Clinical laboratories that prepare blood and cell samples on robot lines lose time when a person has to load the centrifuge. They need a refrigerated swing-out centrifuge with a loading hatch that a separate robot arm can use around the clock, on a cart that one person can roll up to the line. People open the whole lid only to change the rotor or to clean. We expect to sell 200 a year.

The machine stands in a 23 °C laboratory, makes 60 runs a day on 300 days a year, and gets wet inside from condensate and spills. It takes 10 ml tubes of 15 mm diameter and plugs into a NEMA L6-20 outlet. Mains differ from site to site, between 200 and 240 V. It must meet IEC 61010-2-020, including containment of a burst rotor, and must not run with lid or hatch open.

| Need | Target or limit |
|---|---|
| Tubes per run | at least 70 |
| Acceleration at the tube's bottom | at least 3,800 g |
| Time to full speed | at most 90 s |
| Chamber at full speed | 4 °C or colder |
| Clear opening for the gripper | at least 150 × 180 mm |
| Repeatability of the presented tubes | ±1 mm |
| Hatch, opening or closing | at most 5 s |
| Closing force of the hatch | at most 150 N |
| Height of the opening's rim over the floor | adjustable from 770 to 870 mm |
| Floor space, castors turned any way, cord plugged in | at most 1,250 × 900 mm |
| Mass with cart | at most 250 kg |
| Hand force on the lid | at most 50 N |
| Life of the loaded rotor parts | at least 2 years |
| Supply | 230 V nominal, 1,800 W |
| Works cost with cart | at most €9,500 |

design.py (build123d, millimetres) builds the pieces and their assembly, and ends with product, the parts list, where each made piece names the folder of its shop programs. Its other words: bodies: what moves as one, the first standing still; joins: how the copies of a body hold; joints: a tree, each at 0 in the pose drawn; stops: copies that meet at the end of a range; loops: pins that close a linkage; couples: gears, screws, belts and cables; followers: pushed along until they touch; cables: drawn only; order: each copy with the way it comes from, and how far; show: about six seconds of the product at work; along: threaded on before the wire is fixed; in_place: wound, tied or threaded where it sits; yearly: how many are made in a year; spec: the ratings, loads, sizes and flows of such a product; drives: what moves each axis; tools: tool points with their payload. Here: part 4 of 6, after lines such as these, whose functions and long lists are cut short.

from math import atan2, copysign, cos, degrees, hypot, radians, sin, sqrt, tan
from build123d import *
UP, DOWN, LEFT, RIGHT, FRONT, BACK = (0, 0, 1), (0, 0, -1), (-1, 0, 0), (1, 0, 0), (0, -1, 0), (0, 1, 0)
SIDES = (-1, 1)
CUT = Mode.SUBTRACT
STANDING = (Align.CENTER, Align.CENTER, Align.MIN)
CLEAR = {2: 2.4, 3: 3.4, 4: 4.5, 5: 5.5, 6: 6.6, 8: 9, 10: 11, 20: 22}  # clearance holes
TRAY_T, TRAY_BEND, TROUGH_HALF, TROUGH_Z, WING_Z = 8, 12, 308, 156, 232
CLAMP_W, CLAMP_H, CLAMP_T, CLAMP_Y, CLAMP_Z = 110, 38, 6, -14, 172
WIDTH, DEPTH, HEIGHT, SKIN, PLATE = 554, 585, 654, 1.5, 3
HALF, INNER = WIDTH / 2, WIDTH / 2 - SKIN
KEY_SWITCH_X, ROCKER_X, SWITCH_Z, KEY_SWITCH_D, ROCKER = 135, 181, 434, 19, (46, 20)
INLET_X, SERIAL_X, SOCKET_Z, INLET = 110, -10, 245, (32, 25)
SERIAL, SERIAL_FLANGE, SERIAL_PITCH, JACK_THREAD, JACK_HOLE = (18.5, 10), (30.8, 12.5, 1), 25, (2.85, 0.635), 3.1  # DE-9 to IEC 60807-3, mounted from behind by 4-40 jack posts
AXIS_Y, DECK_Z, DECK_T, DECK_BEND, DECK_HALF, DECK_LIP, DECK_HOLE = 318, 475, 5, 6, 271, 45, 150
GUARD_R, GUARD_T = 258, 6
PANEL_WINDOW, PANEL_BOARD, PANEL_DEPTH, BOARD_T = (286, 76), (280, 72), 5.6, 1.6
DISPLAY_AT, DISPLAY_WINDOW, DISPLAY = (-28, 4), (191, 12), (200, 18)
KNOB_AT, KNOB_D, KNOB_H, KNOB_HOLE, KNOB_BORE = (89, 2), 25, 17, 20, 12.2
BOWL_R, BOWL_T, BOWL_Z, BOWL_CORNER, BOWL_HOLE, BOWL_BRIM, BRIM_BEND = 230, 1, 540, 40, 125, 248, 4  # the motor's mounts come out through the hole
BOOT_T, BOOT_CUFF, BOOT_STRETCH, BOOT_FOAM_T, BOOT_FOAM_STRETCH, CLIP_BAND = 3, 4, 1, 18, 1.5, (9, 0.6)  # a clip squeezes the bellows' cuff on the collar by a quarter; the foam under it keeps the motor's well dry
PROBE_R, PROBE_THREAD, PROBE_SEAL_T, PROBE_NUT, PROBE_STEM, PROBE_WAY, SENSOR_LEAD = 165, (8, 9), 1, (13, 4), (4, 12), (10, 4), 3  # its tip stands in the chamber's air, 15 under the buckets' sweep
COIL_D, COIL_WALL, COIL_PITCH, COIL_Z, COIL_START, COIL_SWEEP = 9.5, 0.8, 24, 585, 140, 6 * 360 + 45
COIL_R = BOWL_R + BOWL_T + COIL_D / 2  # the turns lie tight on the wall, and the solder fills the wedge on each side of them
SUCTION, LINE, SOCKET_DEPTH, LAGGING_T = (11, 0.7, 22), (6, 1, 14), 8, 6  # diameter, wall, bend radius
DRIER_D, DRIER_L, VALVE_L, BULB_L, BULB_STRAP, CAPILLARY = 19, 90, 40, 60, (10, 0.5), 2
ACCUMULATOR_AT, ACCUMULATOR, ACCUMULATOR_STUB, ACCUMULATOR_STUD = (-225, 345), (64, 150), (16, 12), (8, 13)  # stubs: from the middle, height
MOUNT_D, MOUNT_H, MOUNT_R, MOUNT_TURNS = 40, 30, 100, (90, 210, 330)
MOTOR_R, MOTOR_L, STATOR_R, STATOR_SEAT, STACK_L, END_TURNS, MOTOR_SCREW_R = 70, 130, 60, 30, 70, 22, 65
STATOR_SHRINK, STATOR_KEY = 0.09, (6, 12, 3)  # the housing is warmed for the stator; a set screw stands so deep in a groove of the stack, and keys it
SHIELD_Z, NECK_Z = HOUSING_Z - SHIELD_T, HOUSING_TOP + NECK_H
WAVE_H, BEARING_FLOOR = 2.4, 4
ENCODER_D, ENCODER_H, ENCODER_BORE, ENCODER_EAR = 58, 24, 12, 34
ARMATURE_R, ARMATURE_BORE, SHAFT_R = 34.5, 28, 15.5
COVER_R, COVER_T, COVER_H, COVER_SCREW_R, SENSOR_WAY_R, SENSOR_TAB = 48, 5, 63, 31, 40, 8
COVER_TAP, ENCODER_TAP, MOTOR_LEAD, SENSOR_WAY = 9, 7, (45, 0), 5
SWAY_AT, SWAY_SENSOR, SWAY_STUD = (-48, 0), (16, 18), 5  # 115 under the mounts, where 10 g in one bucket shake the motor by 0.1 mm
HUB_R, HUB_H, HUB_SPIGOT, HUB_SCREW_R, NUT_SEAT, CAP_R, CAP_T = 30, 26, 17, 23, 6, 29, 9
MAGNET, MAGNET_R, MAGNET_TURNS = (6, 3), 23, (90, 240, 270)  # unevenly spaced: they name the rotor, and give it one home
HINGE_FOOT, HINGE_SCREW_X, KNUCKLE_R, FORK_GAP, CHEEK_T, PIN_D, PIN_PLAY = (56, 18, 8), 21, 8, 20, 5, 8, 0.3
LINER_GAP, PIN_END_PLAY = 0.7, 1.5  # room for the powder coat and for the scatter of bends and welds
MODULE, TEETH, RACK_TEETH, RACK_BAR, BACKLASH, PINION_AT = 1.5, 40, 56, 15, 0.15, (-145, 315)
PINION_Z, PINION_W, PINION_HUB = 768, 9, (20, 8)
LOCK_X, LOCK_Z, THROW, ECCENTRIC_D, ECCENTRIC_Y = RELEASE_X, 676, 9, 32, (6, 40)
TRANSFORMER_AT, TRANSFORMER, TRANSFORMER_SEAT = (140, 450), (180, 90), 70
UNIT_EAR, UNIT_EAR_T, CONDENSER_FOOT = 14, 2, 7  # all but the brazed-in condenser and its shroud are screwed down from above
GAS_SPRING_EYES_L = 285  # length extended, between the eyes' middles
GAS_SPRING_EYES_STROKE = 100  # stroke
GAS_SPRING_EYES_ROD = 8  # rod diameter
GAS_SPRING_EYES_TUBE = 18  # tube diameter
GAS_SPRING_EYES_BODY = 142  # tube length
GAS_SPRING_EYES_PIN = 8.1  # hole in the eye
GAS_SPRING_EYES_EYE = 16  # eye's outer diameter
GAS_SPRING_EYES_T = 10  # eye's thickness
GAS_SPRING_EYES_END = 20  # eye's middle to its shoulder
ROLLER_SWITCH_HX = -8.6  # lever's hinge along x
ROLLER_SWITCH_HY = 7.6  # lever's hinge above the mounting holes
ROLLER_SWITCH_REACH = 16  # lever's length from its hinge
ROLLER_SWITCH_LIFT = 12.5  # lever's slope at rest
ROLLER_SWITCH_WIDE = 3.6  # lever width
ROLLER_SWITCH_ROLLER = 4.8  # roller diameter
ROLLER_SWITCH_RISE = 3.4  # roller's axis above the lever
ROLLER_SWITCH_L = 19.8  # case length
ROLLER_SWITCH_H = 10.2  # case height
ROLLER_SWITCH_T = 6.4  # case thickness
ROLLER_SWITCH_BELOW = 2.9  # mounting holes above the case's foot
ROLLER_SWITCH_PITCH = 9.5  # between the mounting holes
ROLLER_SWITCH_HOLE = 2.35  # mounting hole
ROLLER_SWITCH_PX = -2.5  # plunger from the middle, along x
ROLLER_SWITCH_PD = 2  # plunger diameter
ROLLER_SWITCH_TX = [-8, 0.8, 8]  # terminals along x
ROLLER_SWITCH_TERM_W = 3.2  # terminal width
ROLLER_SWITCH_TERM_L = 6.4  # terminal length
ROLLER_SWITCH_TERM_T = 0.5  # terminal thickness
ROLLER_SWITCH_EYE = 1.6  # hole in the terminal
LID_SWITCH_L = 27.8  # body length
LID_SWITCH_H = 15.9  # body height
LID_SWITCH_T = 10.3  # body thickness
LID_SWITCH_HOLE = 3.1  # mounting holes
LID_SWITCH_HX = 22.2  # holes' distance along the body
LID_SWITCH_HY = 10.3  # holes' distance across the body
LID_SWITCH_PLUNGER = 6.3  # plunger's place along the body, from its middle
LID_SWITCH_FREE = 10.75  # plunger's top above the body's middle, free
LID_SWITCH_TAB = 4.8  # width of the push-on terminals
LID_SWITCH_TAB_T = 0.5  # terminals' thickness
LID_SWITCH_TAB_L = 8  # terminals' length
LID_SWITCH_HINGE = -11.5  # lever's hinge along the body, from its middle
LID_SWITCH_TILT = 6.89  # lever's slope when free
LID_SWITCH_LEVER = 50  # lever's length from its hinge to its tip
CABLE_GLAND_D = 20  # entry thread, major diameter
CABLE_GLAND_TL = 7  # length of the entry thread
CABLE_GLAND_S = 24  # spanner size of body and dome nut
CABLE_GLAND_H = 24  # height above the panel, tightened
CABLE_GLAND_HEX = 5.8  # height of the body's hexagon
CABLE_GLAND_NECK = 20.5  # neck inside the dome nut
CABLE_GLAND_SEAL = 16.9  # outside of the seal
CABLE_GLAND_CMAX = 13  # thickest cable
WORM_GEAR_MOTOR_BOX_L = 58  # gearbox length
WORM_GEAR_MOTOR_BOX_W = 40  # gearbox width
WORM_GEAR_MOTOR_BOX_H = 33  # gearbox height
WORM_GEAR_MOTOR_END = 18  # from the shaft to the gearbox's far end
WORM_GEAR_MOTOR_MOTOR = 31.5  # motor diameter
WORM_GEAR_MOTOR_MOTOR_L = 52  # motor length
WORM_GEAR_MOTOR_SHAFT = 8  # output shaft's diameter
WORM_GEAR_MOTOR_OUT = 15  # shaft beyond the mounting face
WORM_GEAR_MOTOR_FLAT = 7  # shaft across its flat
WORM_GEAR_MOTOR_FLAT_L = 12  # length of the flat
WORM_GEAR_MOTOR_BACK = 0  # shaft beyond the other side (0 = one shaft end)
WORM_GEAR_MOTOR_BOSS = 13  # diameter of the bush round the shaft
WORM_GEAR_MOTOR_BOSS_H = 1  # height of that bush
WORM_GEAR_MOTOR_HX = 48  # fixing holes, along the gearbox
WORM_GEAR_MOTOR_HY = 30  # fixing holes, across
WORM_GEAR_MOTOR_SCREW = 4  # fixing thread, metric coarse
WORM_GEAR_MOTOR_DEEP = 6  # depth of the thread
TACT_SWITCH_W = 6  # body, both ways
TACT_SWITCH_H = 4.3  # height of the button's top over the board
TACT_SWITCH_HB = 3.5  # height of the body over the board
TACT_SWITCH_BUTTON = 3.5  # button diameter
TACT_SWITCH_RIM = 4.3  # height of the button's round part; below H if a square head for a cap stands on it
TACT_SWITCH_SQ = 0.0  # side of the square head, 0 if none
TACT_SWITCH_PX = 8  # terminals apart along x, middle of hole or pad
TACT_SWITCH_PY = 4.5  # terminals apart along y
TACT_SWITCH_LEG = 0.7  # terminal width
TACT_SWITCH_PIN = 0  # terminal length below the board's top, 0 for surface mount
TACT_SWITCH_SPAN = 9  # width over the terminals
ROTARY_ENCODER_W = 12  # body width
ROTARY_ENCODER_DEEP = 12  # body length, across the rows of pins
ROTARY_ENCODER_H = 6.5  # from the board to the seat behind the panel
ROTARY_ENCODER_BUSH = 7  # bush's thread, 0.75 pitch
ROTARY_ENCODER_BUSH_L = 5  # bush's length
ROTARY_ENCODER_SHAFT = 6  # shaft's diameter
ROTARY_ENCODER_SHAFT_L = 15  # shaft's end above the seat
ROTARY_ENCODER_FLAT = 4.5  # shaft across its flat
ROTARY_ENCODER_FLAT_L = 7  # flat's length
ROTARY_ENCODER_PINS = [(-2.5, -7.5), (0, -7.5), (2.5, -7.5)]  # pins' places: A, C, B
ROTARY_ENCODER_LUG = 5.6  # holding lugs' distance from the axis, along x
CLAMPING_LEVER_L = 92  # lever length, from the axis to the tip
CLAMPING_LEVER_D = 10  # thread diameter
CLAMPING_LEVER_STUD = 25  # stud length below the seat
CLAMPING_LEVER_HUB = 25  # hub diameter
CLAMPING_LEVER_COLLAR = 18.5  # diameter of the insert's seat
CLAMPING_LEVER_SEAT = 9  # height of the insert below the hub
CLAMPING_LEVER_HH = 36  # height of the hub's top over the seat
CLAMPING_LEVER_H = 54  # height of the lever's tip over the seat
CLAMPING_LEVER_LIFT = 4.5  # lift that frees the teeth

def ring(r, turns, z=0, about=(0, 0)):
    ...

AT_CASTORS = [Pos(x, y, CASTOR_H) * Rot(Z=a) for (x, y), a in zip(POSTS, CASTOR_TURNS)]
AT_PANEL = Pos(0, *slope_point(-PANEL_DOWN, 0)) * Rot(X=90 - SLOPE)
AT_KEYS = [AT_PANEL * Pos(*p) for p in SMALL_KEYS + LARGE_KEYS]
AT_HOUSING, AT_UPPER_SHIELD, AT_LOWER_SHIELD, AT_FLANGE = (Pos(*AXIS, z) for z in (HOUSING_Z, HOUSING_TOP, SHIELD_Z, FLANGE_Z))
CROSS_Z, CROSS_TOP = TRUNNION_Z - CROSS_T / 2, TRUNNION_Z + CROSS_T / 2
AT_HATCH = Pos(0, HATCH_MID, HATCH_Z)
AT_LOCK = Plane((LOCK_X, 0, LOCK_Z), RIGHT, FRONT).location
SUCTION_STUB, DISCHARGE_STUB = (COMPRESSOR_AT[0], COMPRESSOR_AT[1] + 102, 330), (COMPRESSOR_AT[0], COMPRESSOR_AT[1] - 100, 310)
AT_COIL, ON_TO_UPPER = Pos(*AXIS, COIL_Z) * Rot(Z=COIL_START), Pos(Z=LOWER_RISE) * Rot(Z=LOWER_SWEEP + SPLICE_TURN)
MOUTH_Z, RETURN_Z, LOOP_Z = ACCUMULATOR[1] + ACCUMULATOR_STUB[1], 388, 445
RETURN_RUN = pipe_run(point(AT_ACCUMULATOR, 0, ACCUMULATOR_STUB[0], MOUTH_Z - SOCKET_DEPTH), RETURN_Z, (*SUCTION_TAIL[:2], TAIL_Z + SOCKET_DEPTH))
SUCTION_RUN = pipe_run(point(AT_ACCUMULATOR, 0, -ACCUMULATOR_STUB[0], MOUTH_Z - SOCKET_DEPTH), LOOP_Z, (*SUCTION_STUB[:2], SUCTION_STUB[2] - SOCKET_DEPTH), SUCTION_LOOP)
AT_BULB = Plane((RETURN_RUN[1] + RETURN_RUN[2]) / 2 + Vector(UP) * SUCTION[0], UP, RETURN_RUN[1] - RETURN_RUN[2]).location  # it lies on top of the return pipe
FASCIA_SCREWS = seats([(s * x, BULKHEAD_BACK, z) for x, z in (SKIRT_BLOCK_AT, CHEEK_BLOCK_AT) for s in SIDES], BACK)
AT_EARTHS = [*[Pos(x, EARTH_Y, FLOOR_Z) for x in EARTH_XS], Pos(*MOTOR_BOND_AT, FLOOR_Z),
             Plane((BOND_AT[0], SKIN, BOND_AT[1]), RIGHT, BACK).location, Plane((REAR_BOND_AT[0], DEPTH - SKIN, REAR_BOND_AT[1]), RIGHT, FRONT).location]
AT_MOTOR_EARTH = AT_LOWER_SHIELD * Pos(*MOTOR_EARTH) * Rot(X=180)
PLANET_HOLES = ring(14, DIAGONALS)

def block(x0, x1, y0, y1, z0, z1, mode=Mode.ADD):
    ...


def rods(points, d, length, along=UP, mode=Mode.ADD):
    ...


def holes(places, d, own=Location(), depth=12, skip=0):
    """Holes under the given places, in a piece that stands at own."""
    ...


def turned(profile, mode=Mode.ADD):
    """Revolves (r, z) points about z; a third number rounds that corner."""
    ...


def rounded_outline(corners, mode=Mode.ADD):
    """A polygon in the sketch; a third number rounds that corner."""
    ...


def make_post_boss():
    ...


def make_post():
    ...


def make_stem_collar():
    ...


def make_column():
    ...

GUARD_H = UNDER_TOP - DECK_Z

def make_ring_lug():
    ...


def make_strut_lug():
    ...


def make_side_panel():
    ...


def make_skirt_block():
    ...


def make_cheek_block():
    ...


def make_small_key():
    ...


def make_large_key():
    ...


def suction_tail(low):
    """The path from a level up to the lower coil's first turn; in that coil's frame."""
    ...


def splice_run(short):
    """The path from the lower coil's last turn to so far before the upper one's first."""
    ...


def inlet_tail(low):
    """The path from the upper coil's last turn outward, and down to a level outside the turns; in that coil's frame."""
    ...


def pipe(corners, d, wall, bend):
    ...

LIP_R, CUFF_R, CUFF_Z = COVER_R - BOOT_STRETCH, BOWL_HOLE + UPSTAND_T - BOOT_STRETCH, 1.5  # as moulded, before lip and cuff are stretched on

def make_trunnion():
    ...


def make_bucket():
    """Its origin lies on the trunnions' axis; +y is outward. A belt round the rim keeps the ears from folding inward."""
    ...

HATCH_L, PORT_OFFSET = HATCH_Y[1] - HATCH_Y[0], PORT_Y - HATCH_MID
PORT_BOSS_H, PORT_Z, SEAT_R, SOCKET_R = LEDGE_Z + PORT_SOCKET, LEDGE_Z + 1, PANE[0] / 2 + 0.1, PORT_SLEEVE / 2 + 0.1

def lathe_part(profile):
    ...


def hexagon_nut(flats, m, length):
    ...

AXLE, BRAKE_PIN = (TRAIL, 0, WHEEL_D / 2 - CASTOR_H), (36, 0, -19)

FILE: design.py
def make_insulation():
    """Poured round bowl and coil, against a former in the floor's hole."""
    outside, floor, top, coil_z = BOWL_R + BOWL_T, BOWL_Z - BOWL_T - DECK_Z, GUARD_H - BOWL_T, COIL_Z - DECK_Z
    pocket, low = COIL_R + COIL_D / 2 + 0.1, coil_z - COIL_D / 2 - 0.1
    with BuildPart() as foam:
        turned([(BOWL_HOLE, 0), (GUARD_R, 0), (GUARD_R, top), (pocket, top), (pocket, low), (outside, low), (outside, floor, BOWL_CORNER + BOWL_T), (BOWL_HOLE, floor)])
        with BuildSketch(Plane.XY.offset(floor)), Locations((0, -PROBE_R)):  # it closes round the probe's nut, its lead and its grommet
            RegularPolygon(PROBE_NUT[0] / 2, 6, major_radius=False)
        extrude(amount=-PROBE_NUT[1], mode=CUT)
        rods([(0, -PROBE_R, floor)], PROBE_THREAD[0], PROBE_THREAD[1] - PROBE_SEAL_T - BOWL_T, DOWN, CUT)
        rods([(0, -PROBE_R, 0)], PROBE_WAY[1], floor, mode=CUT)
        rods([(0, -PROBE_R, 0)], PROBE_WAY[0] + 3, 1.5, mode=CUT)
        at_coil = Pos(Z=coil_z) * Rot(Z=COIL_START)
        for path, room in ((at_coil * suction_tail(DECK_Z), 0.3), (at_coil * splice_run(0), COIL_WALL + 0.3), (at_coil * ON_TO_UPPER * inlet_tail(DECK_Z), 0.3)):
            with BuildSketch(Plane(path @ 0, z_dir=path % 0)) as section:
                Circle(COIL_D / 2 + room)
            sweep(section.sketch, path, mode=CUT)
    return foam.part


def make_chamber_probe():
    (m, length), (d, h) = PROBE_THREAD, PROBE_STEM
    with BuildPart() as probe:
        add(hexagon_nut(PROBE_NUT[0], m, PROBE_NUT[1]))
        turned([(0, -length), (m / 2, -length), (m / 2, PROBE_NUT[1]), (d / 2, PROBE_NUT[1]), (d / 2, PROBE_NUT[1] + h, 1.5), (0, PROBE_NUT[1] + h)])
    return probe.part


def make_bellows_clip():
    (w, t), r = CLIP_BAND, CUFF_R + BOOT_CUFF
    with BuildPart() as clip:
        turned([(r, 0), (r + t, 0), (r + t, w), (r, w)])
        block(r, r + 5, -8, 8, 0, w)  # the worm's housing, and its head
        rods([(r + 5, -8, w / 2)], w - 1, 16, BACK)
        with BuildSketch(Plane.XZ.offset(8)), Locations((r + 5, w / 2)):
            RegularPolygon(3.5, 6, major_radius=False)
        extrude(amount=6)
    return clip.part


def accumulator_stubs(z):
    return [(0, s * ACCUMULATOR_STUB[0], z) for s in SIDES]


def make_accumulator():
    """The coil drains into its rear stub; the front one draws gas from under its roof, and oil by a pinhole at its floor."""
    (d, h), (m, stud) = ACCUMULATOR, ACCUMULATOR_STUD
    with BuildPart() as pot:
        turned([(0, -stud), (m / 2, -stud), (m / 2, 0), (12, 0), (12, LAGGING_T), (d / 2, LAGGING_T, 8), (d / 2, h, 8), (0, h)])
        rods(accumulator_stubs(h), SUCTION[0] + 3, ACCUMULATOR_STUB[1])
        rods(accumulator_stubs(MOUTH_Z), SUCTION[0] + 0.1, SOCKET_DEPTH, DOWN, CUT)
    return pot.part


def make_accumulator_lagging():
    d, h = ACCUMULATOR
    with BuildPart() as jacket:
        turned([(12, 0), (d / 2 + LAGGING_T, 0, 12), (d / 2 + LAGGING_T, MOUTH_Z, 10), (0, MOUTH_Z), (0, h), (d / 2, h, 8), (d / 2, LAGGING_T, 8), (12, LAGGING_T)])
        rods(accumulator_stubs(h), SUCTION[0] + 3, ACCUMULATOR_STUB[1], mode=CUT)
    return jacket.part


def round_bulb(t):
    """So far outside the bulb and the pipe under it, as a sketch in the bulb's frame."""
    with BuildSketch() as outline, Locations((-SUCTION[0] / 2, 0)):
        SlotCenterToCenter(SUCTION[0], SUCTION[0] + 2 * t)
    return outline.sketch


def make_valve_bulb():
    r, end = SUCTION[0] / 2, BULB_L / 2
    return lathe_part([(0, -end), (r, -end, 4), (r, end, 4), (0, end)])


def make_bulb_strap():
    w, t = BULB_STRAP
    with BuildPart() as strap:
        extrude(round_bulb(t), w / 2, both=True)
        extrude(round_bulb(0), w / 2, both=True, mode=CUT)
    return strap.part


def lagging(run, top):
    """Round a cold pipe, from the mouth that it stands in to a level at its other end."""
    d, _, bend = SUCTION
    start, *corners, end = run
    return pipe([start + Vector(0, 0, SOCKET_DEPTH), *corners, Vector(end.X, end.Y, top)], d + 2 * LAGGING_T, LAGGING_T, bend)


def make_suction_lagging():
    return lagging(SUCTION_RUN, SUCTION_STUB[2])


def make_return_lagging():
    """It takes in the bulb, which so feels only the pipe."""
    at, end = Pos(RETURN_RUN[0] + Vector(0, 0, SOCKET_DEPTH)).inverse() * AT_BULB, BULB_L / 2 + LAGGING_T
    with BuildPart() as foam:
        add(lagging(RETURN_RUN, DECK_Z - DECK_T))
        extrude(at * round_bulb(LAGGING_T + BULB_STRAP[1]), end, both=True)
        extrude(at * round_bulb(BULB_STRAP[1]), BULB_L / 2, both=True, mode=CUT)
        holes([at * Pos(-SUCTION[0], 0, end)], SUCTION[0], depth=2 * end)
        holes([at * Pos(CAPILLARY, 0, end)], CAPILLARY + 1, depth=end)
    return foam.part


def make_expansion_valve():
    mouth = COIL_D / 2 + 0.05
    with BuildPart() as valve:
        turned([(3.05, 0), (4.5, 0), (4.5, 11), (9, 11), (9, VALVE_L - 11), (mouth + 1.5, VALVE_L - 11), (mouth + 1.5, VALVE_L), (mouth, VALVE_L), (mouth, VALVE_L - SOCKET_DEPTH), (0.5, VALVE_L - SOCKET_DEPTH),
                (0.5, SOCKET_DEPTH), (3.05, SOCKET_DEPTH)])
        rods([(6, 0, VALVE_L / 2)], 12, 14, RIGHT)
        rods([(20, 0, VALVE_L / 2)], 34, 8, RIGHT)
    return valve.part


def make_rubber_mount():
    with BuildPart() as mount:
        Cylinder(MOUNT_D / 2, MOUNT_H, align=STANDING)
        rods([(0, 0, 0), (0, 0, MOUNT_H - 8)], 8, 8, mode=CUT)
    return mount.part


def make_stator():
    r, bore, groove = STATOR_R + STATOR_SHRINK / 2, ARMATURE_R + 0.5, STATOR_KEY[0] / 2 + 0.1
    with BuildPart() as stator:
        turned([(bore, 0), (bore + 3, 0), (bore + 3, -END_TURNS, 5), (r - 5, -END_TURNS, 6), (r - 5, 0), (r - 0.5, 0), (r, 0.5), (r, STACK_L), (r - 5, STACK_L), (r - 5, STACK_L + END_TURNS, 6),
                (bore + 3, STACK_L + END_TURNS, 5), (bore + 3, STACK_L), (bore, STACK_L)])
        block(STATOR_R - STATOR_KEY[2], MOTOR_R, -groove, groove, 0, STACK_L, CUT)
    return stator.part


def make_armature():
    r = ARMATURE_BORE / 2 + 0.015
    return lathe_part([(r, 0), (ARMATURE_R, 0), (ARMATURE_R, STACK_L), (r + 0.6, STACK_L), (r, STACK_L - 0.6)])


def make_wave_washer():
    with BuildPart() as washer:
        turned([(21.75, 0), (25.8, 0), (25.8, WAVE_H), (21.75, WAVE_H)])
        for turn, z in ((0, 0), (60, 0.6)):
            with BuildSketch(Plane.XY.offset(z)):
                with PolarLocations(20, 3, turn):
                    Rectangle(14, 22)
            extrude(amount=WAVE_H - 0.6, mode=CUT)
    return washer.part


def make_encoder_body():
    with BuildPart() as body:
        turned([(10.1, 0), (ENCODER_D / 2, 0), (ENCODER_D / 2, -ENCODER_H, 2), (10.1, -ENCODER_H)])
        with BuildSketch():  # the spring arm that keeps it from turning
            SlotCenterToCenter(2 * ENCODER_EAR, 10, rotation=90)
            Circle(10.1, mode=CUT)
        extrude(amount=-2)
        rods(ring(ENCODER_EAR, (90, 270)), CLEAR[3], 2, DOWN, CUT)
    return body.part


def make_encoder_hub():
    with BuildPart() as hub:
        turned([(ENCODER_BORE / 2 + 0.01, -1), (10, -1), (10, -ENCODER_H - 0.3), (12, -ENCODER_H - 0.3), (12, -ENCODER_H - 8), (ENCODER_BORE / 2 + 0.01, -ENCODER_H - 8)])
        rods([(0, 0, -ENCODER_H - 4)], 3, 12, RIGHT, CUT)
    return hub.part


def make_code_sensor():
    with BuildPart() as sensor:
        block(-5, 5, -SENSOR_WAY_R - 5, -MAGNET_R, 0, SENSOR_TAB)
        block(-5, 5, -MAGNET_R - 4, -MAGNET_R + 4, 0, CROSS_Z - HUB_H - NECK_Z - COVER_T - 3)
        rods([(0, -COVER_SCREW_R, 0)], CLEAR[3], SENSOR_TAB, mode=CUT)
    return sensor.part


def make_sway_sensor():
    d, h = SWAY_SENSOR
    return lathe_part([(0, -5), (SWAY_STUD / 2, -5), (SWAY_STUD / 2, 0), (d / 2, 0), (d / 2, h, 2), (0, h)])


def d_shaft(d, low, high, flat):
    """A gear motor's shaft with its flat toward +x."""
    with BuildPart() as shaft:
        rods([(0, 0, low)], d - 0.04, high - low)
        block(d / 2 - 1, d, -d, d, high - flat, high, CUT)
    return shaft.part


def make_planetary_motor():
    with BuildPart() as motor:
        turned([(4, 2), (9, 2), (9, 0), (18, 0), (18, -38), (17.5, -38), (17.5, -78, 2), (0, -78), (0, -15), (4, -15)])
        rods(PLANET_HOLES, 3, 7, DOWN, CUT)
    return motor.part


def make_clevis_pin(grip):
    r, groove = PIN_D / 2 - 0.02, -grip - PIN_END_PLAY
    return lathe_part([(0, groove - 3), (r - 0.6, groove - 3), (r, groove - 2.4), (r, groove - 0.75), (3, groove - 0.75), (3, groove), (r, groove), (r, 0), (6, 0), (6, 2), (0, 2)])


def make_e_clip():
    with BuildPart() as clip:
        turned([(3, 0), (6, 0), (6, 0.7), (3, 0.7)])
        block(0, 6, -2.63, 2.63, 0, 0.7, CUT)
    return clip.part


def make_display():
    with BuildPart() as display:
        Box(*DISPLAY, PANEL_DEPTH, align=STANDING)
    return display.part


def make_knob():
    r = KNOB_D / 2
    with BuildPart() as knob:
        turned([(0, KNOB_H), (r - 0.8, KNOB_H, 2), (r, 0), (5, 0), (5, 3.5), (2.98, 3.5), (2.98, KNOB_BORE), (0, KNOB_BORE)])
        block(-3, 3, 1.5, 3, KNOB_BORE - ROTARY_ENCODER_FLAT_L, KNOB_BORE)
    return knob.part


def make_key_switch():
    with BuildPart() as lock:
        Box(28, 24, 2, align=STANDING)
        rods([(0, 0, 0)], KEY_SWITCH_D, 36, DOWN)
        rods([(0, 0, 2)], 12.1, 24, DOWN, CUT)
    return lock.part


KEY_EYE = 22


def key_bow():
    """A key's head and blade in the plane x = 0, along z; the origin is its eye."""
    with BuildPart() as key:
        with BuildSketch(Plane.YZ):
            with Locations((0, -5)):
                RectangleRounded(20, 20, 6)
            with Locations((0, -26)):
                Rectangle(6, 26)
            Circle(2.5, mode=CUT)
        extrude(amount=1, both=True)
    return key.part


def make_key():
    with BuildPart() as key:
        with Locations((0, 0, KEY_EYE)):
            add(key_bow())
        rods([(0, 0, 3)], 12, 25, DOWN)
    return key.part


def make_key_ring():
    with BuildPart() as piece:
        Torus(9, 0.6)
    return piece.part


def make_rocker_case():
    with BuildPart() as case:
        Box(ROCKER[0] + 6, ROCKER[1] + 4, 2.5, align=STANDING)
        block(-ROCKER[0] / 2, ROCKER[0] / 2, -ROCKER[1] / 2, ROCKER[1] / 2, 0, -32)
        for s in SIDES:  # snap barbs
            block(s * ROCKER[0] / 2, s * (ROCKER[0] / 2 + 0.5), -4, 4, -SKIN, -SKIN - 2)
        block(-16, 16, -8.2, 8.2, 2.5, -6, CUT)
        rods([(0, -9, 0)], 3, 18, BACK)
    return case.part


def make_rocker():
    with BuildPart() as rocker:
        with BuildSketch(Plane.XZ):
            rounded_outline([(-15, -2), (15, -2), (15, 3), (0, 4, 30), (-14, 8)])
            Circle(1.55, mode=CUT)
        extrude(amount=8, both=True)
    return rocker.part


def panel_socket(size, depth, mouth):
    """A flanged socket; z points out of the panel."""
    w, h = size
    with BuildPart() as socket:
        with BuildSketch():
            RectangleRounded(w + 18, h + 4, 3)
            with GridLocations(w + 10, 0, 2, 1):
                Circle(CLEAR[3] / 2, mode=CUT)
        extrude(amount=2)
        block(0.1 - w / 2, w / 2 - 0.1, 0.1 - h / 2, h / 2 - 0.1, 0, -depth)
        block(2 - w / 2, w / 2 - 2, 2 - h / 2, h / 2 - 2, 2, -mouth, CUT)
    return socket.part


def make_serial_socket():
    """Its flange lies behind the panel, and has two riveted nuts."""
    w, h, t = SERIAL_FLANGE
    ends = [(s * SERIAL_PITCH / 2, 0, 0) for s in SIDES]
    with BuildPart() as socket:
        with BuildSketch():
            RectangleRounded(w, h, 1)
        extrude(amount=-t)
        rods(ends, 5, 5, DOWN)
        rods(ends, JACK_THREAD[0], 5, DOWN, CUT)
        for across, high, out in ((16.3, 7.9, 6), (19.2, 10.7, -8)):  # the shell, and the body with its solder cups
            with BuildSketch():
                Trapezoid(across, high, 80, rotation=180)
            extrude(amount=out)
        rods([(2.74 * (k - (count - 1) / 2), y, 6) for count, y in ((5, 1.42), (4, -1.42)) for k in range(count)], 1.1, 5, DOWN, CUT)
    return socket.part


def make_jack_post():
    with BuildPart() as post:
        add(hexagon_nut(4.75, JACK_THREAD[0], 4.8))
        rods([(0, 0, 1)], JACK_THREAD[0], 7, DOWN)
    return post.part


def make_cord_connector():
    w, h = INLET
    with BuildPart() as plug:
        block(2 - w / 2, w / 2 - 2, 2 - h / 2, h / 2 - 2, -18, 2)
        block(-w / 2, w / 2, -h / 2, h / 2, 2, 40)
        rods([(0, 0, 40)], 14, 20)
    return plug.part


PLUG_D, PLUG_L = 48, 70
PLUG_X, SHOULDER_R = HALF + PLUG_D / 2, TRAY_BEND + TRAY_T  # it lies between the cabinet and the wing's shoulder
AT_PLUG = Plane((PLUG_X, 16, WING_Z - SHOULDER_R + sqrt((SHOULDER_R + PLUG_D / 2) ** 2 - (TROUGH_HALF + SHOULDER_R - PLUG_X) ** 2)), RIGHT, FRONT).location


PLUG_SCREWS, BLADE_R, BLADE = ring(18, (90, 210, 330)), 11, (8, 1.6, 17)


def make_plug_face():
    with BuildPart() as face:
        turned([(0, -8), (PLUG_D / 2, -8), (PLUG_D / 2, 0, 2), (0, 0)])
        rods(PLUG_SCREWS, 6, 3, DOWN, CUT)
    return face.part


def make_plug_blades():
    """Three curved blades, the earth's with a hook, and the heads of the face's screws."""
    w, t, length = BLADE
    with BuildPart() as metal:
        with BuildSketch():
            with PolarLocations(BLADE_R, 3, 30):
                Rectangle(w, w)
            Circle(BLADE_R + t / 2, mode=Mode.INTERSECT)
            Circle(BLADE_R - t / 2, mode=CUT)
        extrude(amount=length)
        block(w / 2 - t, w / 2, -BLADE_R + 0.5, -BLADE_R + 4.5, 0, length)
        for x, y, _ in PLUG_SCREWS:
            with Locations((x, y, -3)):
                add(lathe_part([(0, 0), (2.6, 0), (2.6, 2, 1.2), (0, 2)]))
            block(x - 3, x + 3, y - 0.4, y + 0.4, -2, 0, CUT)
    return metal.part


def make_plug_body():
    r = PLUG_D / 2
    return lathe_part([(0, -8), (0, -PLUG_L), (12, -PLUG_L), (19, -48), (r, -42), (r, -33), (r - 1, -32), (r, -31), (r, -8)])


def make_transformer():
    d, h = TRANSFORMER
    return lathe_part([(CLEAR[8] / 2, 0), (d / 2, 0, 12), (d / 2, h, 22), (30, h, 8), (26, TRANSFORMER_SEAT), (CLEAR[8] / 2, TRANSFORMER_SEAT)])


def boxed_unit(size, fins=0):
    """An enclosed electrical unit with a fixing ear at each end."""
    w, d, h = size
    with BuildPart() as unit:
        Box(*size, align=STANDING)
        chamfer(unit.edges().group_by(Axis.Z)[-1], 2)
        if fins:
            with BuildSketch(Plane.XZ):
                with Locations((w / 2, h / 2)), GridLocations(0, h / (fins + 1), 1, fins):
                    Rectangle(w / 2, h / (fins + 1) * 0.7)
            extrude(amount=d, both=True, mode=CUT)
        Box(min(w, 30), d + 2 * UNIT_EAR, UNIT_EAR_T, align=STANDING)
        rods([(0, s * (d + UNIT_EAR) / 2, 0) for s in SIDES], CLEAR[4], UNIT_EAR_T, mode=CUT)
    return unit.part


def make_ring_terminal():
    with BuildPart() as tag:
        turned([(2.15, 0), (4, 0), (4, TAG_T), (2.15, TAG_T)])
        block(3, 9, -2, 2, 0, TAG_T)
        rods([(8, 0, 2.5)], 5, 10, RIGHT)
    return tag.part


# Catalogue units

def gas_spring_eyes_helper(x, way):
    with BuildPart() as eye:  # a flat eye at x, its neck pointing along way
        Cylinder(GAS_SPRING_EYES_EYE / 2, GAS_SPRING_EYES_T)
        with Locations((way * (GAS_SPRING_EYES_END - 3) / 2, 0, 0)):
            Box(GAS_SPRING_EYES_END - 3, 0.8 * GAS_SPRING_EYES_EYE, GAS_SPRING_EYES_T)
        with Locations(Location((way * (GAS_SPRING_EYES_END - 1.5), 0, 0), (0, 90, 0))):
            Cylinder(0.45 * GAS_SPRING_EYES_EYE, 3)  # the round shoulder
        Cylinder(GAS_SPRING_EYES_PIN / 2, GAS_SPRING_EYES_T, mode=Mode.SUBTRACT)
    return eye.part.moved(Location((x, 0, 0)))


def make_gas_spring_eyes_tube():
    with BuildPart() as tube:
        with Locations(Location((GAS_SPRING_EYES_END, 0, 0), (0, 90, 0))):
            Cylinder(GAS_SPRING_EYES_TUBE / 2, GAS_SPRING_EYES_BODY, align=(Align.CENTER, Align.CENTER, Align.MIN))
        fillet(tube.faces().sort_by(Axis.X)[0].edges(), 0.2 * GAS_SPRING_EYES_TUBE)
        fillet(tube.faces().sort_by(Axis.X)[-1].edges(), 0.1 * GAS_SPRING_EYES_TUBE)
        with Locations(Location((GAS_SPRING_EYES_END + GAS_SPRING_EYES_BODY - 0.6 * GAS_SPRING_EYES_TUBE, 0, 0), (0, 90, 0))):
            Torus(GAS_SPRING_EYES_TUBE / 2 + 0.6, 1.2, mode=Mode.SUBTRACT)  # the groove rolled in to hold the rod's guide
        with Locations(Location((GAS_SPRING_EYES_END + GAS_SPRING_EYES_BODY, 0, 0), (0, 90, 0))):
            Cylinder(GAS_SPRING_EYES_ROD / 2 + 0.1, GAS_SPRING_EYES_BODY - 6, align=(Align.CENTER, Align.CENTER, Align.MAX), mode=Mode.SUBTRACT)
        add(gas_spring_eyes_helper(0, 1))
    return tube.part


def make_gas_spring_eyes_rod():
    with BuildPart() as rod:
        with Locations(Location((GAS_SPRING_EYES_L - GAS_SPRING_EYES_END, 0, 0), (0, 90, 0))):
            Cylinder(GAS_SPRING_EYES_ROD / 2, GAS_SPRING_EYES_L - 2 * GAS_SPRING_EYES_END - 8 - GAS_SPRING_EYES_STROKE, align=(Align.CENTER, Align.CENTER, Align.MAX))  # its inner end stops short of the tube's end when pushed in
        add(gas_spring_eyes_helper(GAS_SPRING_EYES_L, -1))
    return rod.part


def make_roller_switch_case():
    top = ROLLER_SWITCH_H - ROLLER_SWITCH_BELOW
    with BuildPart() as case:
        with Locations((0, top - ROLLER_SWITCH_H / 2, ROLLER_SWITCH_T / 2)):
            Box(ROLLER_SWITCH_L, ROLLER_SWITCH_H, ROLLER_SWITCH_T)
        chamfer(case.edges().filter_by(Axis.Z), 0.4)
        with Locations((-ROLLER_SWITCH_PITCH / 2, 0, ROLLER_SWITCH_T / 2), (ROLLER_SWITCH_PITCH / 2, 0, ROLLER_SWITCH_T / 2)):
            Cylinder(ROLLER_SWITCH_HOLE / 2, ROLLER_SWITCH_T, mode=Mode.SUBTRACT)
        with Locations((ROLLER_SWITCH_PX, top - 1.4, ROLLER_SWITCH_T / 2)):
            Box(ROLLER_SWITCH_PD + 0.9, 2.8, ROLLER_SWITCH_PD + 0.1, mode=Mode.SUBTRACT)  # the plunger's guide
        with Locations((ROLLER_SWITCH_HX, ROLLER_SWITCH_HY, ROLLER_SWITCH_T / 2)):
            Cylinder(0.65, ROLLER_SWITCH_WIDE + 0.2, mode=Mode.SUBTRACT)  # groove for the lever's hinge
        with BuildSketch(Plane.XY.offset(ROLLER_SWITCH_T - 1.2)):
            with Locations((0, top - ROLLER_SWITCH_H / 2)):
                Rectangle(ROLLER_SWITCH_L, ROLLER_SWITCH_H)
                Rectangle(ROLLER_SWITCH_L - 0.4, ROLLER_SWITCH_H - 0.4, mode=Mode.SUBTRACT)
        extrude(amount=0.15, mode=Mode.SUBTRACT)  # joint of case and cover
    return case.part


def make_roller_switch_lever():
    under = (ROLLER_SWITCH_PX - ROLLER_SWITCH_HX) * tan(radians(ROLLER_SWITCH_LIFT)) + ROLLER_SWITCH_HY  # the lever's height over the plunger
    foot = ROLLER_SWITCH_H - ROLLER_SWITCH_BELOW - 1
    with BuildPart() as lever:
        with Locations(Location((ROLLER_SWITCH_HX, ROLLER_SWITCH_HY, ROLLER_SWITCH_T / 2), (0, 0, ROLLER_SWITCH_LIFT))):
            Cylinder(0.6, ROLLER_SWITCH_WIDE)  # rolled end, the hinge
            with Locations((ROLLER_SWITCH_REACH / 2, 0, 0)):
                Box(ROLLER_SWITCH_REACH, 0.3, ROLLER_SWITCH_WIDE)
            if ROLLER_SWITCH_ROLLER:
                with Locations((ROLLER_SWITCH_REACH, ROLLER_SWITCH_RISE / 2 + 0.3, ROLLER_SWITCH_WIDE / 2 - 0.15), (ROLLER_SWITCH_REACH, ROLLER_SWITCH_RISE / 2 + 0.3, 0.15 - ROLLER_SWITCH_WIDE / 2)):
                    Box(2, ROLLER_SWITCH_RISE + 0.9, 0.3)  # ears
                with Locations((ROLLER_SWITCH_REACH, ROLLER_SWITCH_RISE, 0)):
                    Cylinder(ROLLER_SWITCH_ROLLER / 2, ROLLER_SWITCH_WIDE - 0.6)
                    Cylinder(0.6, ROLLER_SWITCH_WIDE + 0.4)
        with Locations(Location((ROLLER_SWITCH_PX, (under - 0.1 + foot) / 2, ROLLER_SWITCH_T / 2), (90, 0, 0))):
            Cylinder(ROLLER_SWITCH_PD / 2, under - 0.1 - foot)  # the plunger, which follows the lever
    return lever.part


def make_roller_switch_terminals():
    with BuildPart() as tabs:
        with Locations(*[(x, -ROLLER_SWITCH_BELOW - ROLLER_SWITCH_TERM_L / 2, ROLLER_SWITCH_T / 2) for x in ROLLER_SWITCH_TX]):
            Box(ROLLER_SWITCH_TERM_T, ROLLER_SWITCH_TERM_L, ROLLER_SWITCH_TERM_W)
        if ROLLER_SWITCH_EYE:
            with Locations(*[Location((x, -ROLLER_SWITCH_BELOW - ROLLER_SWITCH_TERM_L + 2.2, ROLLER_SWITCH_T / 2), (0, 90, 0)) for x in ROLLER_SWITCH_TX]):
                Cylinder(ROLLER_SWITCH_EYE / 2, 2, mode=Mode.SUBTRACT)
    return tabs.part


def make_lid_switch_body():
    mid = LID_SWITCH_T / 2
    with BuildPart() as body:
        with Locations((0, 0, mid)):
            Box(LID_SWITCH_L, LID_SWITCH_H, LID_SWITCH_T)
        fillet(body.edges().filter_by(Axis.Z), 1)
        with Locations(*[(LID_SWITCH_HINGE, LID_SWITCH_H / 2 + 0.2, z) for z in (1.2, LID_SWITCH_T - 1.2)]):
            Box(3, 2, 2.4)  # ears that hold the lever's pin
        with Locations((LID_SWITCH_HINGE, LID_SWITCH_H / 2 + 0.25, mid)):
            Cylinder(0.8, LID_SWITCH_T - 2, mode=Mode.SUBTRACT)
        with Locations(*[(s * LID_SWITCH_HX / 2, -s * LID_SWITCH_HY / 2, mid) for s in (-1, 1)]):
            Cylinder(LID_SWITCH_HOLE / 2, LID_SWITCH_T, mode=Mode.SUBTRACT)
        with Locations((0, 0, LID_SWITCH_T)):
            Box(14, 8, 0.5, mode=Mode.SUBTRACT)  # the sunk field for the ratings
        with Locations(Location((LID_SWITCH_PLUNGER, LID_SWITCH_H / 2, mid), (90, 0, 0))):
            Cylinder(2, 12, mode=Mode.SUBTRACT)
        with Locations((-9, -LID_SWITCH_H / 2 - LID_SWITCH_TAB_L / 2 + 0.5, mid)):
            Box(LID_SWITCH_TAB_T, LID_SWITCH_TAB_L + 1, LID_SWITCH_TAB)  # common
        with Locations(*[(LID_SWITCH_L / 2 + LID_SWITCH_TAB_L / 2 - 0.5, y, mid) for y in (4.5, -1.5)]):
            Box(LID_SWITCH_TAB_L + 1, LID_SWITCH_TAB_T, LID_SWITCH_TAB)  # normally closed, normally open
        with Locations(Location((-9, -LID_SWITCH_H / 2 - LID_SWITCH_TAB_L + 3, mid), (0, 90, 0))):
            Cylinder(0.8, 3, mode=Mode.SUBTRACT)
        with Locations(Location((LID_SWITCH_L / 2 + LID_SWITCH_TAB_L - 3, 1.5, mid), (90, 0, 0))):
            Cylinder(0.8, 9, mode=Mode.SUBTRACT)
    return body.part


def make_lid_switch_lever():
    hinge, mid = LID_SWITCH_H / 2 + 0.25, LID_SWITCH_T / 2
    with BuildPart() as lever:
        with Locations((LID_SWITCH_HINGE, hinge, mid)):
            Cylinder(0.7, LID_SWITCH_T - 2.2)  # the pin that it swings on
        with Locations(Location((LID_SWITCH_HINGE, hinge, mid), (0, 0, LID_SWITCH_TILT))):
            with Locations((LID_SWITCH_LEVER / 2, 0.65, 0)):
                Box(LID_SWITCH_LEVER, 0.5, 4.4)
        with Locations(Location((LID_SWITCH_PLUNGER, LID_SWITCH_FREE + 0.1, mid), (90, 0, 0))):
            Cylinder(1.5, 4, align=(Align.CENTER, Align.CENTER, Align.MIN))  # the plunger, which goes down with the lever
    return lever.part


def cable_gland_helper(s, z, h):
    with BuildPart() as hexagon:
        with Locations((0, 0, z)):
            Cylinder(0.578 * s, h, align=(Align.CENTER, Align.CENTER, Align.MIN))
        chamfer(hexagon.faces().sort_by(Axis.Z)[-1].edges(), 0.05 * s)
        with BuildSketch(Plane.XY.offset(z)):
            RegularPolygon(s / 2, 6, major_radius=False)
        extrude(amount=h, mode=Mode.INTERSECT)
    return hexagon.part


def make_cable_gland_body():
    r, top = CABLE_GLAND_D / 2, 0.66 * CABLE_GLAND_H
    with BuildPart() as body:
        add(cable_gland_helper(CABLE_GLAND_S, 0, CABLE_GLAND_HEX))
        with BuildSketch(Plane.XZ):  # entry thread below, neck for the dome nut above
            Polygon((0, -CABLE_GLAND_TL), (r - 0.7, -CABLE_GLAND_TL), (r, 0.7 - CABLE_GLAND_TL), (r, 0.5), (CABLE_GLAND_NECK / 2, 0.5), (CABLE_GLAND_NECK / 2, top), (0, top), align=None)
        revolve(axis=Axis.Z)
        with BuildSketch(Plane.XZ):  # cable bore, and the pocket of the seal
            Polygon((0, -CABLE_GLAND_TL - 1), (CABLE_GLAND_CMAX / 2 + 0.4, -CABLE_GLAND_TL - 1), (CABLE_GLAND_CMAX / 2 + 0.4, CABLE_GLAND_HEX), (CABLE_GLAND_SEAL / 2, CABLE_GLAND_HEX), (CABLE_GLAND_SEAL / 2, top + 1), (0, top + 1), align=None)
        revolve(axis=Axis.Z, mode=Mode.SUBTRACT)
    return body.part


def make_cable_gland_seal():
    with BuildPart() as seal:
        with BuildSketch(Plane.XZ):
            Polygon((CABLE_GLAND_CMAX / 2, CABLE_GLAND_HEX), (CABLE_GLAND_SEAL / 2 - 0.05, CABLE_GLAND_HEX), (CABLE_GLAND_SEAL / 2 - 0.05, 0.7 * CABLE_GLAND_H), (CABLE_GLAND_CMAX / 2 + 0.6, 0.93 * CABLE_GLAND_H), (CABLE_GLAND_CMAX / 2, 0.93 * CABLE_GLAND_H), align=None)
        revolve(axis=Axis.Z)
    return seal.part

def make_cable_gland_dome_nut():
    low, mouth = CABLE_GLAND_HEX + 1, CABLE_GLAND_CMAX / 2 + 0.7
    with BuildPart() as nut:
        add(cable_gland_helper(CABLE_GLAND_S, low, 0.64 * CABLE_GLAND_H - low))
        with BuildSketch(Plane.XZ):  # the rounded dome
            with BuildLine():
                Polyline((0, low), (0.48 * CABLE_GLAND_S, low), (0.48 * CABLE_GLAND_S, 0.7 * CABLE_GLAND_H))
                RadiusArc((0.48 * CABLE_GLAND_S, 0.7 * CABLE_GLAND_H), (mouth + 0.5, CABLE_GLAND_H), -0.42 * CABLE_GLAND_S)
                Polyline((mouth + 0.5, CABLE_GLAND_H), (0, CABLE_GLAND_H), (0, low))
            make_face()
        revolve(axis=Axis.Z)
        with BuildSketch(Plane.XZ):  # thread, then the cone that squeezes the seal
            Polygon((0, low - 1), (CABLE_GLAND_NECK / 2 + 0.05, low - 1), (CABLE_GLAND_NECK / 2 + 0.05, 0.67 * CABLE_GLAND_H), (CABLE_GLAND_SEAL / 2, 0.7 * CABLE_GLAND_H + 0.1), (mouth, 0.93 * CABLE_GLAND_H), (mouth, CABLE_GLAND_H + 1), (0, CABLE_GLAND_H + 1), align=None)
        revolve(axis=Axis.Z, mode=Mode.SUBTRACT)
    return nut.part


def make_worm_gear_motor_gearbox():
    mid = WORM_GEAR_MOTOR_END - WORM_GEAR_MOTOR_BOX_L / 2
    with BuildPart() as gearbox:
        with Locations((mid, 0, -WORM_GEAR_MOTOR_BOX_H / 2)):
            Box(WORM_GEAR_MOTOR_BOX_L, WORM_GEAR_MOTOR_BOX_W, WORM_GEAR_MOTOR_BOX_H)
        fillet(gearbox.edges().filter_by(Axis.Z), 3)
        with BuildSketch(Plane.XY.offset(-2)):
            with Locations((mid, 0)):
                RectangleRounded(WORM_GEAR_MOTOR_BOX_L, WORM_GEAR_MOTOR_BOX_W, 3)
                RectangleRounded(WORM_GEAR_MOTOR_BOX_L - 0.8, WORM_GEAR_MOTOR_BOX_W - 0.8, 2.6, mode=Mode.SUBTRACT)
        extrude(amount=-0.4, mode=Mode.SUBTRACT)  # the joint under the cover plate
        with Locations((0, 0, WORM_GEAR_MOTOR_BOSS_H / 2)):
            Cylinder(WORM_GEAR_MOTOR_BOSS / 2, WORM_GEAR_MOTOR_BOSS_H)
        with Locations((0, 0, -WORM_GEAR_MOTOR_BOX_H / 2)):
            Cylinder(WORM_GEAR_MOTOR_SHAFT / 2 + 0.05, 2 * WORM_GEAR_MOTOR_BOX_H, mode=Mode.SUBTRACT)
        with Locations(*[(mid + x * WORM_GEAR_MOTOR_HX / 2, y * WORM_GEAR_MOTOR_HY / 2, -WORM_GEAR_MOTOR_DEEP / 2) for x in (-1, 1) for y in (-1, 1)]):
            Cylinder(WORM_GEAR_MOTOR_SCREW / 2, WORM_GEAR_MOTOR_DEEP, mode=Mode.SUBTRACT)
    return gearbox.part


def make_worm_gear_motor_motor():
    back = WORM_GEAR_MOTOR_END - WORM_GEAR_MOTOR_BOX_L - WORM_GEAR_MOTOR_MOTOR_L
    with BuildPart() as motor:
        with Locations(Location((back + WORM_GEAR_MOTOR_MOTOR_L / 2, 0, -WORM_GEAR_MOTOR_BOX_H / 2), (0, 90, 0))):
            Cylinder(WORM_GEAR_MOTOR_MOTOR / 2, WORM_GEAR_MOTOR_MOTOR_L)
        fillet(motor.faces().sort_by(Axis.X)[0].edges(), 1.5)
        with Locations(Location((back - 1.2, 0, -WORM_GEAR_MOTOR_BOX_H / 2), (0, 90, 0))):
            Cylinder(WORM_GEAR_MOTOR_MOTOR * 0.2, 2.4)  # the rear bearing
    return motor.part


def make_worm_gear_motor_tags():
    back = WORM_GEAR_MOTOR_END - WORM_GEAR_MOTOR_BOX_L - WORM_GEAR_MOTOR_MOTOR_L
    with BuildPart() as tags:
        with Locations((back - 4, WORM_GEAR_MOTOR_MOTOR * 0.33, -WORM_GEAR_MOTOR_BOX_H / 2), (back - 4, -WORM_GEAR_MOTOR_MOTOR * 0.33, -WORM_GEAR_MOTOR_BOX_H / 2)):
            Box(8, 0.5, 2.8)
            Cylinder(0.6, 3, rotation=(90, 0, 0), mode=Mode.SUBTRACT)
    return tags.part


def make_worm_gear_motor_shaft():
    with BuildPart() as shaft:
        with Locations((0, 0, (WORM_GEAR_MOTOR_OUT - WORM_GEAR_MOTOR_BOX_H - WORM_GEAR_MOTOR_BACK) / 2)):
            Cylinder(WORM_GEAR_MOTOR_SHAFT / 2, WORM_GEAR_MOTOR_OUT + WORM_GEAR_MOTOR_BOX_H + WORM_GEAR_MOTOR_BACK)
        chamfer(shaft.edges().filter_by(GeomType.CIRCLE), 0.4)
        with Locations((WORM_GEAR_MOTOR_FLAT, 0, WORM_GEAR_MOTOR_OUT - WORM_GEAR_MOTOR_FLAT_L / 2)):
            Box(WORM_GEAR_MOTOR_SHAFT, WORM_GEAR_MOTOR_SHAFT, WORM_GEAR_MOTOR_FLAT_L, mode=Mode.SUBTRACT)
        if WORM_GEAR_MOTOR_BACK:
            with Locations((WORM_GEAR_MOTOR_FLAT, 0, WORM_GEAR_MOTOR_FLAT_L / 2 - WORM_GEAR_MOTOR_BOX_H - WORM_GEAR_MOTOR_BACK)):
                Box(WORM_GEAR_MOTOR_SHAFT, WORM_GEAR_MOTOR_SHAFT, WORM_GEAR_MOTOR_FLAT_L, mode=Mode.SUBTRACT)
    return shaft.part


def make_tact_switch_body():
    side, pin = TACT_SWITCH_W / 2, TACT_SWITCH_PX / 2
    leg = [(side - 0.3, 1), (side - 0.3, 1.3), (side + 0.7, 1.3), (side + 0.7, 0.3), (TACT_SWITCH_SPAN / 2, 0.3), (TACT_SWITCH_SPAN / 2, 0), (side + 0.4, 0), (side + 0.4, 1)]
    if TACT_SWITCH_PIN:  # kinked, so that it holds in the board until it is soldered
        leg = [(side - 0.3, 1), (side - 0.3, 1.3), (pin + 0.15, 1.3), (pin + 0.15, 0), (TACT_SWITCH_SPAN / 2, -1), (pin + 0.15, -2), (pin + 0.1, -TACT_SWITCH_PIN),
               (pin - 0.1, -TACT_SWITCH_PIN), (pin - 0.15, -2), (TACT_SWITCH_SPAN / 2 - 0.3, -1), (pin - 0.15, 0), (pin - 0.15, 1)]
    with BuildPart() as body:
        with Locations((0, 0, (TACT_SWITCH_HB - 0.4) / 2)):
            Box(TACT_SWITCH_W, TACT_SWITCH_W, TACT_SWITCH_HB - 0.4)
        with Locations((0, 0, TACT_SWITCH_HB - 0.2)):
            Box(TACT_SWITCH_W - 0.3, TACT_SWITCH_W - 0.3, 0.4)  # the steel cover
        with Locations(*[(s * 0.38 * TACT_SWITCH_W, t * 0.38 * TACT_SWITCH_W, TACT_SWITCH_HB + 0.1) for s in (-1, 1) for t in (-1, 1)]):
            Cylinder(0.07 * TACT_SWITCH_W, 0.2)  # the pegs that rivet it on
        with Locations((0, 0, TACT_SWITCH_HB)):
            Cylinder(TACT_SWITCH_BUTTON / 2 + 0.1, 2.6, mode=Mode.SUBTRACT)
        for y in (-TACT_SWITCH_PY / 2, TACT_SWITCH_PY / 2):
            with BuildSketch(Plane.XZ.offset(y)):
                with BuildLine():
                    Polyline(*leg, close=True)
                make_face()
                mirror(about=Plane.YZ)
            extrude(amount=TACT_SWITCH_LEG / 2, both=True)
    return body.part


def make_tact_switch_button():
    with BuildPart() as button:
        with Locations((0, 0, TACT_SWITCH_HB - 0.8)):
            Cylinder(TACT_SWITCH_BUTTON / 2, TACT_SWITCH_RIM - TACT_SWITCH_HB + 0.8, align=(Align.CENTER, Align.CENTER, Align.MIN))
        chamfer(button.faces().sort_by(Axis.Z)[-1].edges(), 0.15)
        if TACT_SWITCH_SQ:
            with Locations((0, 0, (TACT_SWITCH_RIM + TACT_SWITCH_H) / 2)):
                Box(TACT_SWITCH_SQ, TACT_SWITCH_SQ, TACT_SWITCH_H - TACT_SWITCH_RIM)  # a cap presses onto it
    return button.part


def make_rotary_encoder_body():
    down = (Align.CENTER, Align.CENTER, Align.MAX)
    with BuildPart() as body:
        Box(ROTARY_ENCODER_W - 0.8, ROTARY_ENCODER_DEEP, ROTARY_ENCODER_H, align=down)
        chamfer(body.edges().filter_by(Axis.Z), 0.8)
        Box(ROTARY_ENCODER_W, 9, 1, align=down)  # the steel frame, folded down at both sides
        with Locations(*[(s * (ROTARY_ENCODER_W / 2 - 0.3), 0, 0) for s in (-1, 1)]):
            Box(0.6, 5, ROTARY_ENCODER_H - 1, align=down)
        with Locations(*[(s * ROTARY_ENCODER_LUG, 0, -ROTARY_ENCODER_H + 2) for s in (-1, 1)]):
            Box(0.6, 2.1, 5, align=down)  # lugs through the board
        for x, y in ROTARY_ENCODER_PINS:
            side = copysign(1, y)
            with Locations((x, y - side * 1.3, -ROTARY_ENCODER_H + 1.5)):
                Box(0.8, 3, 0.4)
            with Locations((x, y, -ROTARY_ENCODER_H + 1.7)):
                Box(0.8, 0.4, 5.2, align=down)
        Cylinder(ROTARY_ENCODER_BUSH / 2, ROTARY_ENCODER_BUSH_L, align=(Align.CENTER, Align.CENTER, Align.MIN))
        chamfer(body.edges().group_by(Axis.Z)[-1], 0.4)
        with Locations((0, 0, -3)):
            Cylinder(2.55, ROTARY_ENCODER_BUSH_L + 3, align=(Align.CENTER, Align.CENTER, Align.MIN), mode=Mode.SUBTRACT)
    return body.part


def make_rotary_encoder_shaft():
    up, shoulder = (Align.CENTER, Align.CENTER, Align.MIN), ROTARY_ENCODER_BUSH_L + 0.55
    with BuildPart() as shaft:
        with Locations((0, 0, -2.4)):
            Cylinder(2.5, shoulder + 3, align=up)  # the neck that runs in the bush
        with Locations((0, 0, shoulder)):
            Cylinder(ROTARY_ENCODER_SHAFT / 2, ROTARY_ENCODER_SHAFT_L - shoulder, align=up)
        chamfer(shaft.edges().group_by(Axis.Z)[-1], 0.5)
        with Locations((0, ROTARY_ENCODER_FLAT - ROTARY_ENCODER_SHAFT / 2, ROTARY_ENCODER_SHAFT_L - ROTARY_ENCODER_FLAT_L)):
            Box(ROTARY_ENCODER_SHAFT, ROTARY_ENCODER_SHAFT, ROTARY_ENCODER_FLAT_L, align=(Align.CENTER, Align.MIN, Align.MIN), mode=Mode.SUBTRACT)
    return shaft.part


def make_clamping_lever_insert():
    low = Align.CENTER, Align.CENTER, Align.MIN
    with BuildPart() as insert:
        Cylinder(CLAMPING_LEVER_COLLAR / 2, CLAMPING_LEVER_SEAT, align=low)
        chamfer(insert.edges().group_by(Axis.Z)[0], 0.5)
        Cylinder(0.31 * CLAMPING_LEVER_HUB, CLAMPING_LEVER_SEAT + 0.3 * CLAMPING_LEVER_HH, align=low)  # toothed part, inside the hub
        with Locations((0, 0, CLAMPING_LEVER_SEAT)):
            Cylinder(0.12 * CLAMPING_LEVER_HUB, 0.95 * CLAMPING_LEVER_HH - CLAMPING_LEVER_SEAT, align=low)  # screw that holds the lever
        with Locations((0, 0, 0.88 * CLAMPING_LEVER_HH)):
            Cylinder(0.23 * CLAMPING_LEVER_HUB, 0.1 * CLAMPING_LEVER_HH, align=low)
        with Locations((0, 0, 0.98 * CLAMPING_LEVER_HH)):
            Box(0.5 * CLAMPING_LEVER_HUB, 0.07 * CLAMPING_LEVER_HUB, 0.1 * CLAMPING_LEVER_HH, mode=Mode.SUBTRACT)  # screwdriver slot
        with Locations((0, 0, -CLAMPING_LEVER_STUD)):
            Cone(0.4 * CLAMPING_LEVER_D, CLAMPING_LEVER_D / 2, 0.1 * CLAMPING_LEVER_D, align=low)
        with Locations((0, 0, 0.1 * CLAMPING_LEVER_D - CLAMPING_LEVER_STUD)):
            Cylinder(CLAMPING_LEVER_D / 2, CLAMPING_LEVER_STUD - 0.1 * CLAMPING_LEVER_D, align=low)
    return insert.part


def make_clamping_lever_lever():
    low = Align.CENTER, Align.CENTER, Align.MIN
    with BuildPart() as lever:
        # the arm: ovals from the hub up to the tip
        for x, z, w, h in [(0, 0.7 * CLAMPING_LEVER_HH, 0.62, 0.5), (0.3 * CLAMPING_LEVER_L, 0.86 * CLAMPING_LEVER_HH, 0.54, 0.42), (0.65 * CLAMPING_LEVER_L, CLAMPING_LEVER_H - 0.42 * CLAMPING_LEVER_HUB, 0.64, 0.44), (CLAMPING_LEVER_L, CLAMPING_LEVER_H - 0.2 * CLAMPING_LEVER_HUB, 0.68, 0.4)]:
            with BuildSketch(Plane((x, 0, z), x_dir=(0, 1, 0), z_dir=(1, 0, 0))):
                Ellipse(w * CLAMPING_LEVER_HUB / 2, h * CLAMPING_LEVER_HUB / 2)
        loft()
        fillet(lever.edges().group_by(Axis.X)[-1], 0.1 * CLAMPING_LEVER_HUB)
        with Locations((0, 0, CLAMPING_LEVER_SEAT)):
            Cone(CLAMPING_LEVER_HUB / 2, 0.44 * CLAMPING_LEVER_HUB, CLAMPING_LEVER_HH - CLAMPING_LEVER_SEAT, align=low)
        fillet(lever.edges().filter_by(GeomType.CIRCLE).group_by(Axis.Z)[-1], 0.08 * CLAMPING_LEVER_HUB)
        with Locations((0, 0, CLAMPING_LEVER_SEAT)):
            Cylinder(0.31 * CLAMPING_LEVER_HUB + 0.1, 0.3 * CLAMPING_LEVER_HH + 0.3, align=low, mode=Mode.SUBTRACT)
        Cylinder(0.12 * CLAMPING_LEVER_HUB + 0.1, CLAMPING_LEVER_HH, align=low, mode=Mode.SUBTRACT)
        with Locations((0, 0, 0.88 * CLAMPING_LEVER_HH - CLAMPING_LEVER_LIFT - 2.5)):  # room for the lift, the pressed spring and the screw's head
            Cylinder(0.23 * CLAMPING_LEVER_HUB + 0.15, CLAMPING_LEVER_HH, align=low, mode=Mode.SUBTRACT)
    return lever.part


# Places of the bought parts

AT_KEY_SWITCH, AT_ROCKER = (Plane((x, 0, SWITCH_Z), RIGHT, FRONT).location for x in (KEY_SWITCH_X, ROCKER_X))
AT_INLET, AT_SERIAL = (Plane((x, DEPTH, SOCKET_Z), LEFT, BACK).location for x in (INLET_X, SERIAL_X))
AT_KEY_RING = AT_KEY_SWITCH * Pos(0, -10.9, KEY_EYE)
AT_LEVER = Plane((0, CLAMP_Y, CLAMP_Z), DOWN, FRONT).location
AT_ECCENTRIC = AT_LOCK * Pos(-THROW, 0, -ECCENTRIC_Y[1])
AT_PINION = Pos(*PINION_AT, PINION_Z)
AT_DIAL = AT_PANEL * Pos(*KNOB_AT, ROTARY_ENCODER_H - PANEL_DEPTH)
AT_PORT_BOSS, AT_PORT = (AT_HATCH * Pos(0, PORT_OFFSET, z) for z in (0, PORT_Z))
AT_WHEELS = [at * Pos(AXLE) * Rot(X=90) for at in AT_CASTORS]
AT_FASCIA_BLOCKS = [Plane((at.position.X, SKIN, at.position.Z), RIGHT, FRONT).location for at in FASCIA_SCREWS]
AT_GLAND = AT_LOWER_SHIELD * Pos(*MOTOR_LEAD) * Rot(X=180)
AT_KEY_CAPS = [at * Pos(Z=TACT_SWITCH_H - PANEL_DEPTH) for at in AT_KEYS]
SET_SCREW_L, WASHER_T, TOOTHED_T, NUT_T, TAG_T = 6, 1.6, 0.5, 3.2, 1
AT_TAGS = [*[at * Pos(Z=TOOTHED_T + NUT_T) for at in AT_EARTHS], AT_MOTOR_EARTH * Pos(Z=TOOTHED_T)]


if __name__ == "__main__":
    post_boss, post, stem_collar, column, ring_lug, strut_lug, side_panel = make_post_boss(), make_post(), make_stem_collar(), make_column(), make_ring_lug(), make_strut_lug(), make_side_panel()
    skirt_block, cheek_block, small_key, large_key, trunnion, bucket = make_skirt_block(), make_cheek_block(), make_small_key(), make_large_key(), make_trunnion(), make_bucket()
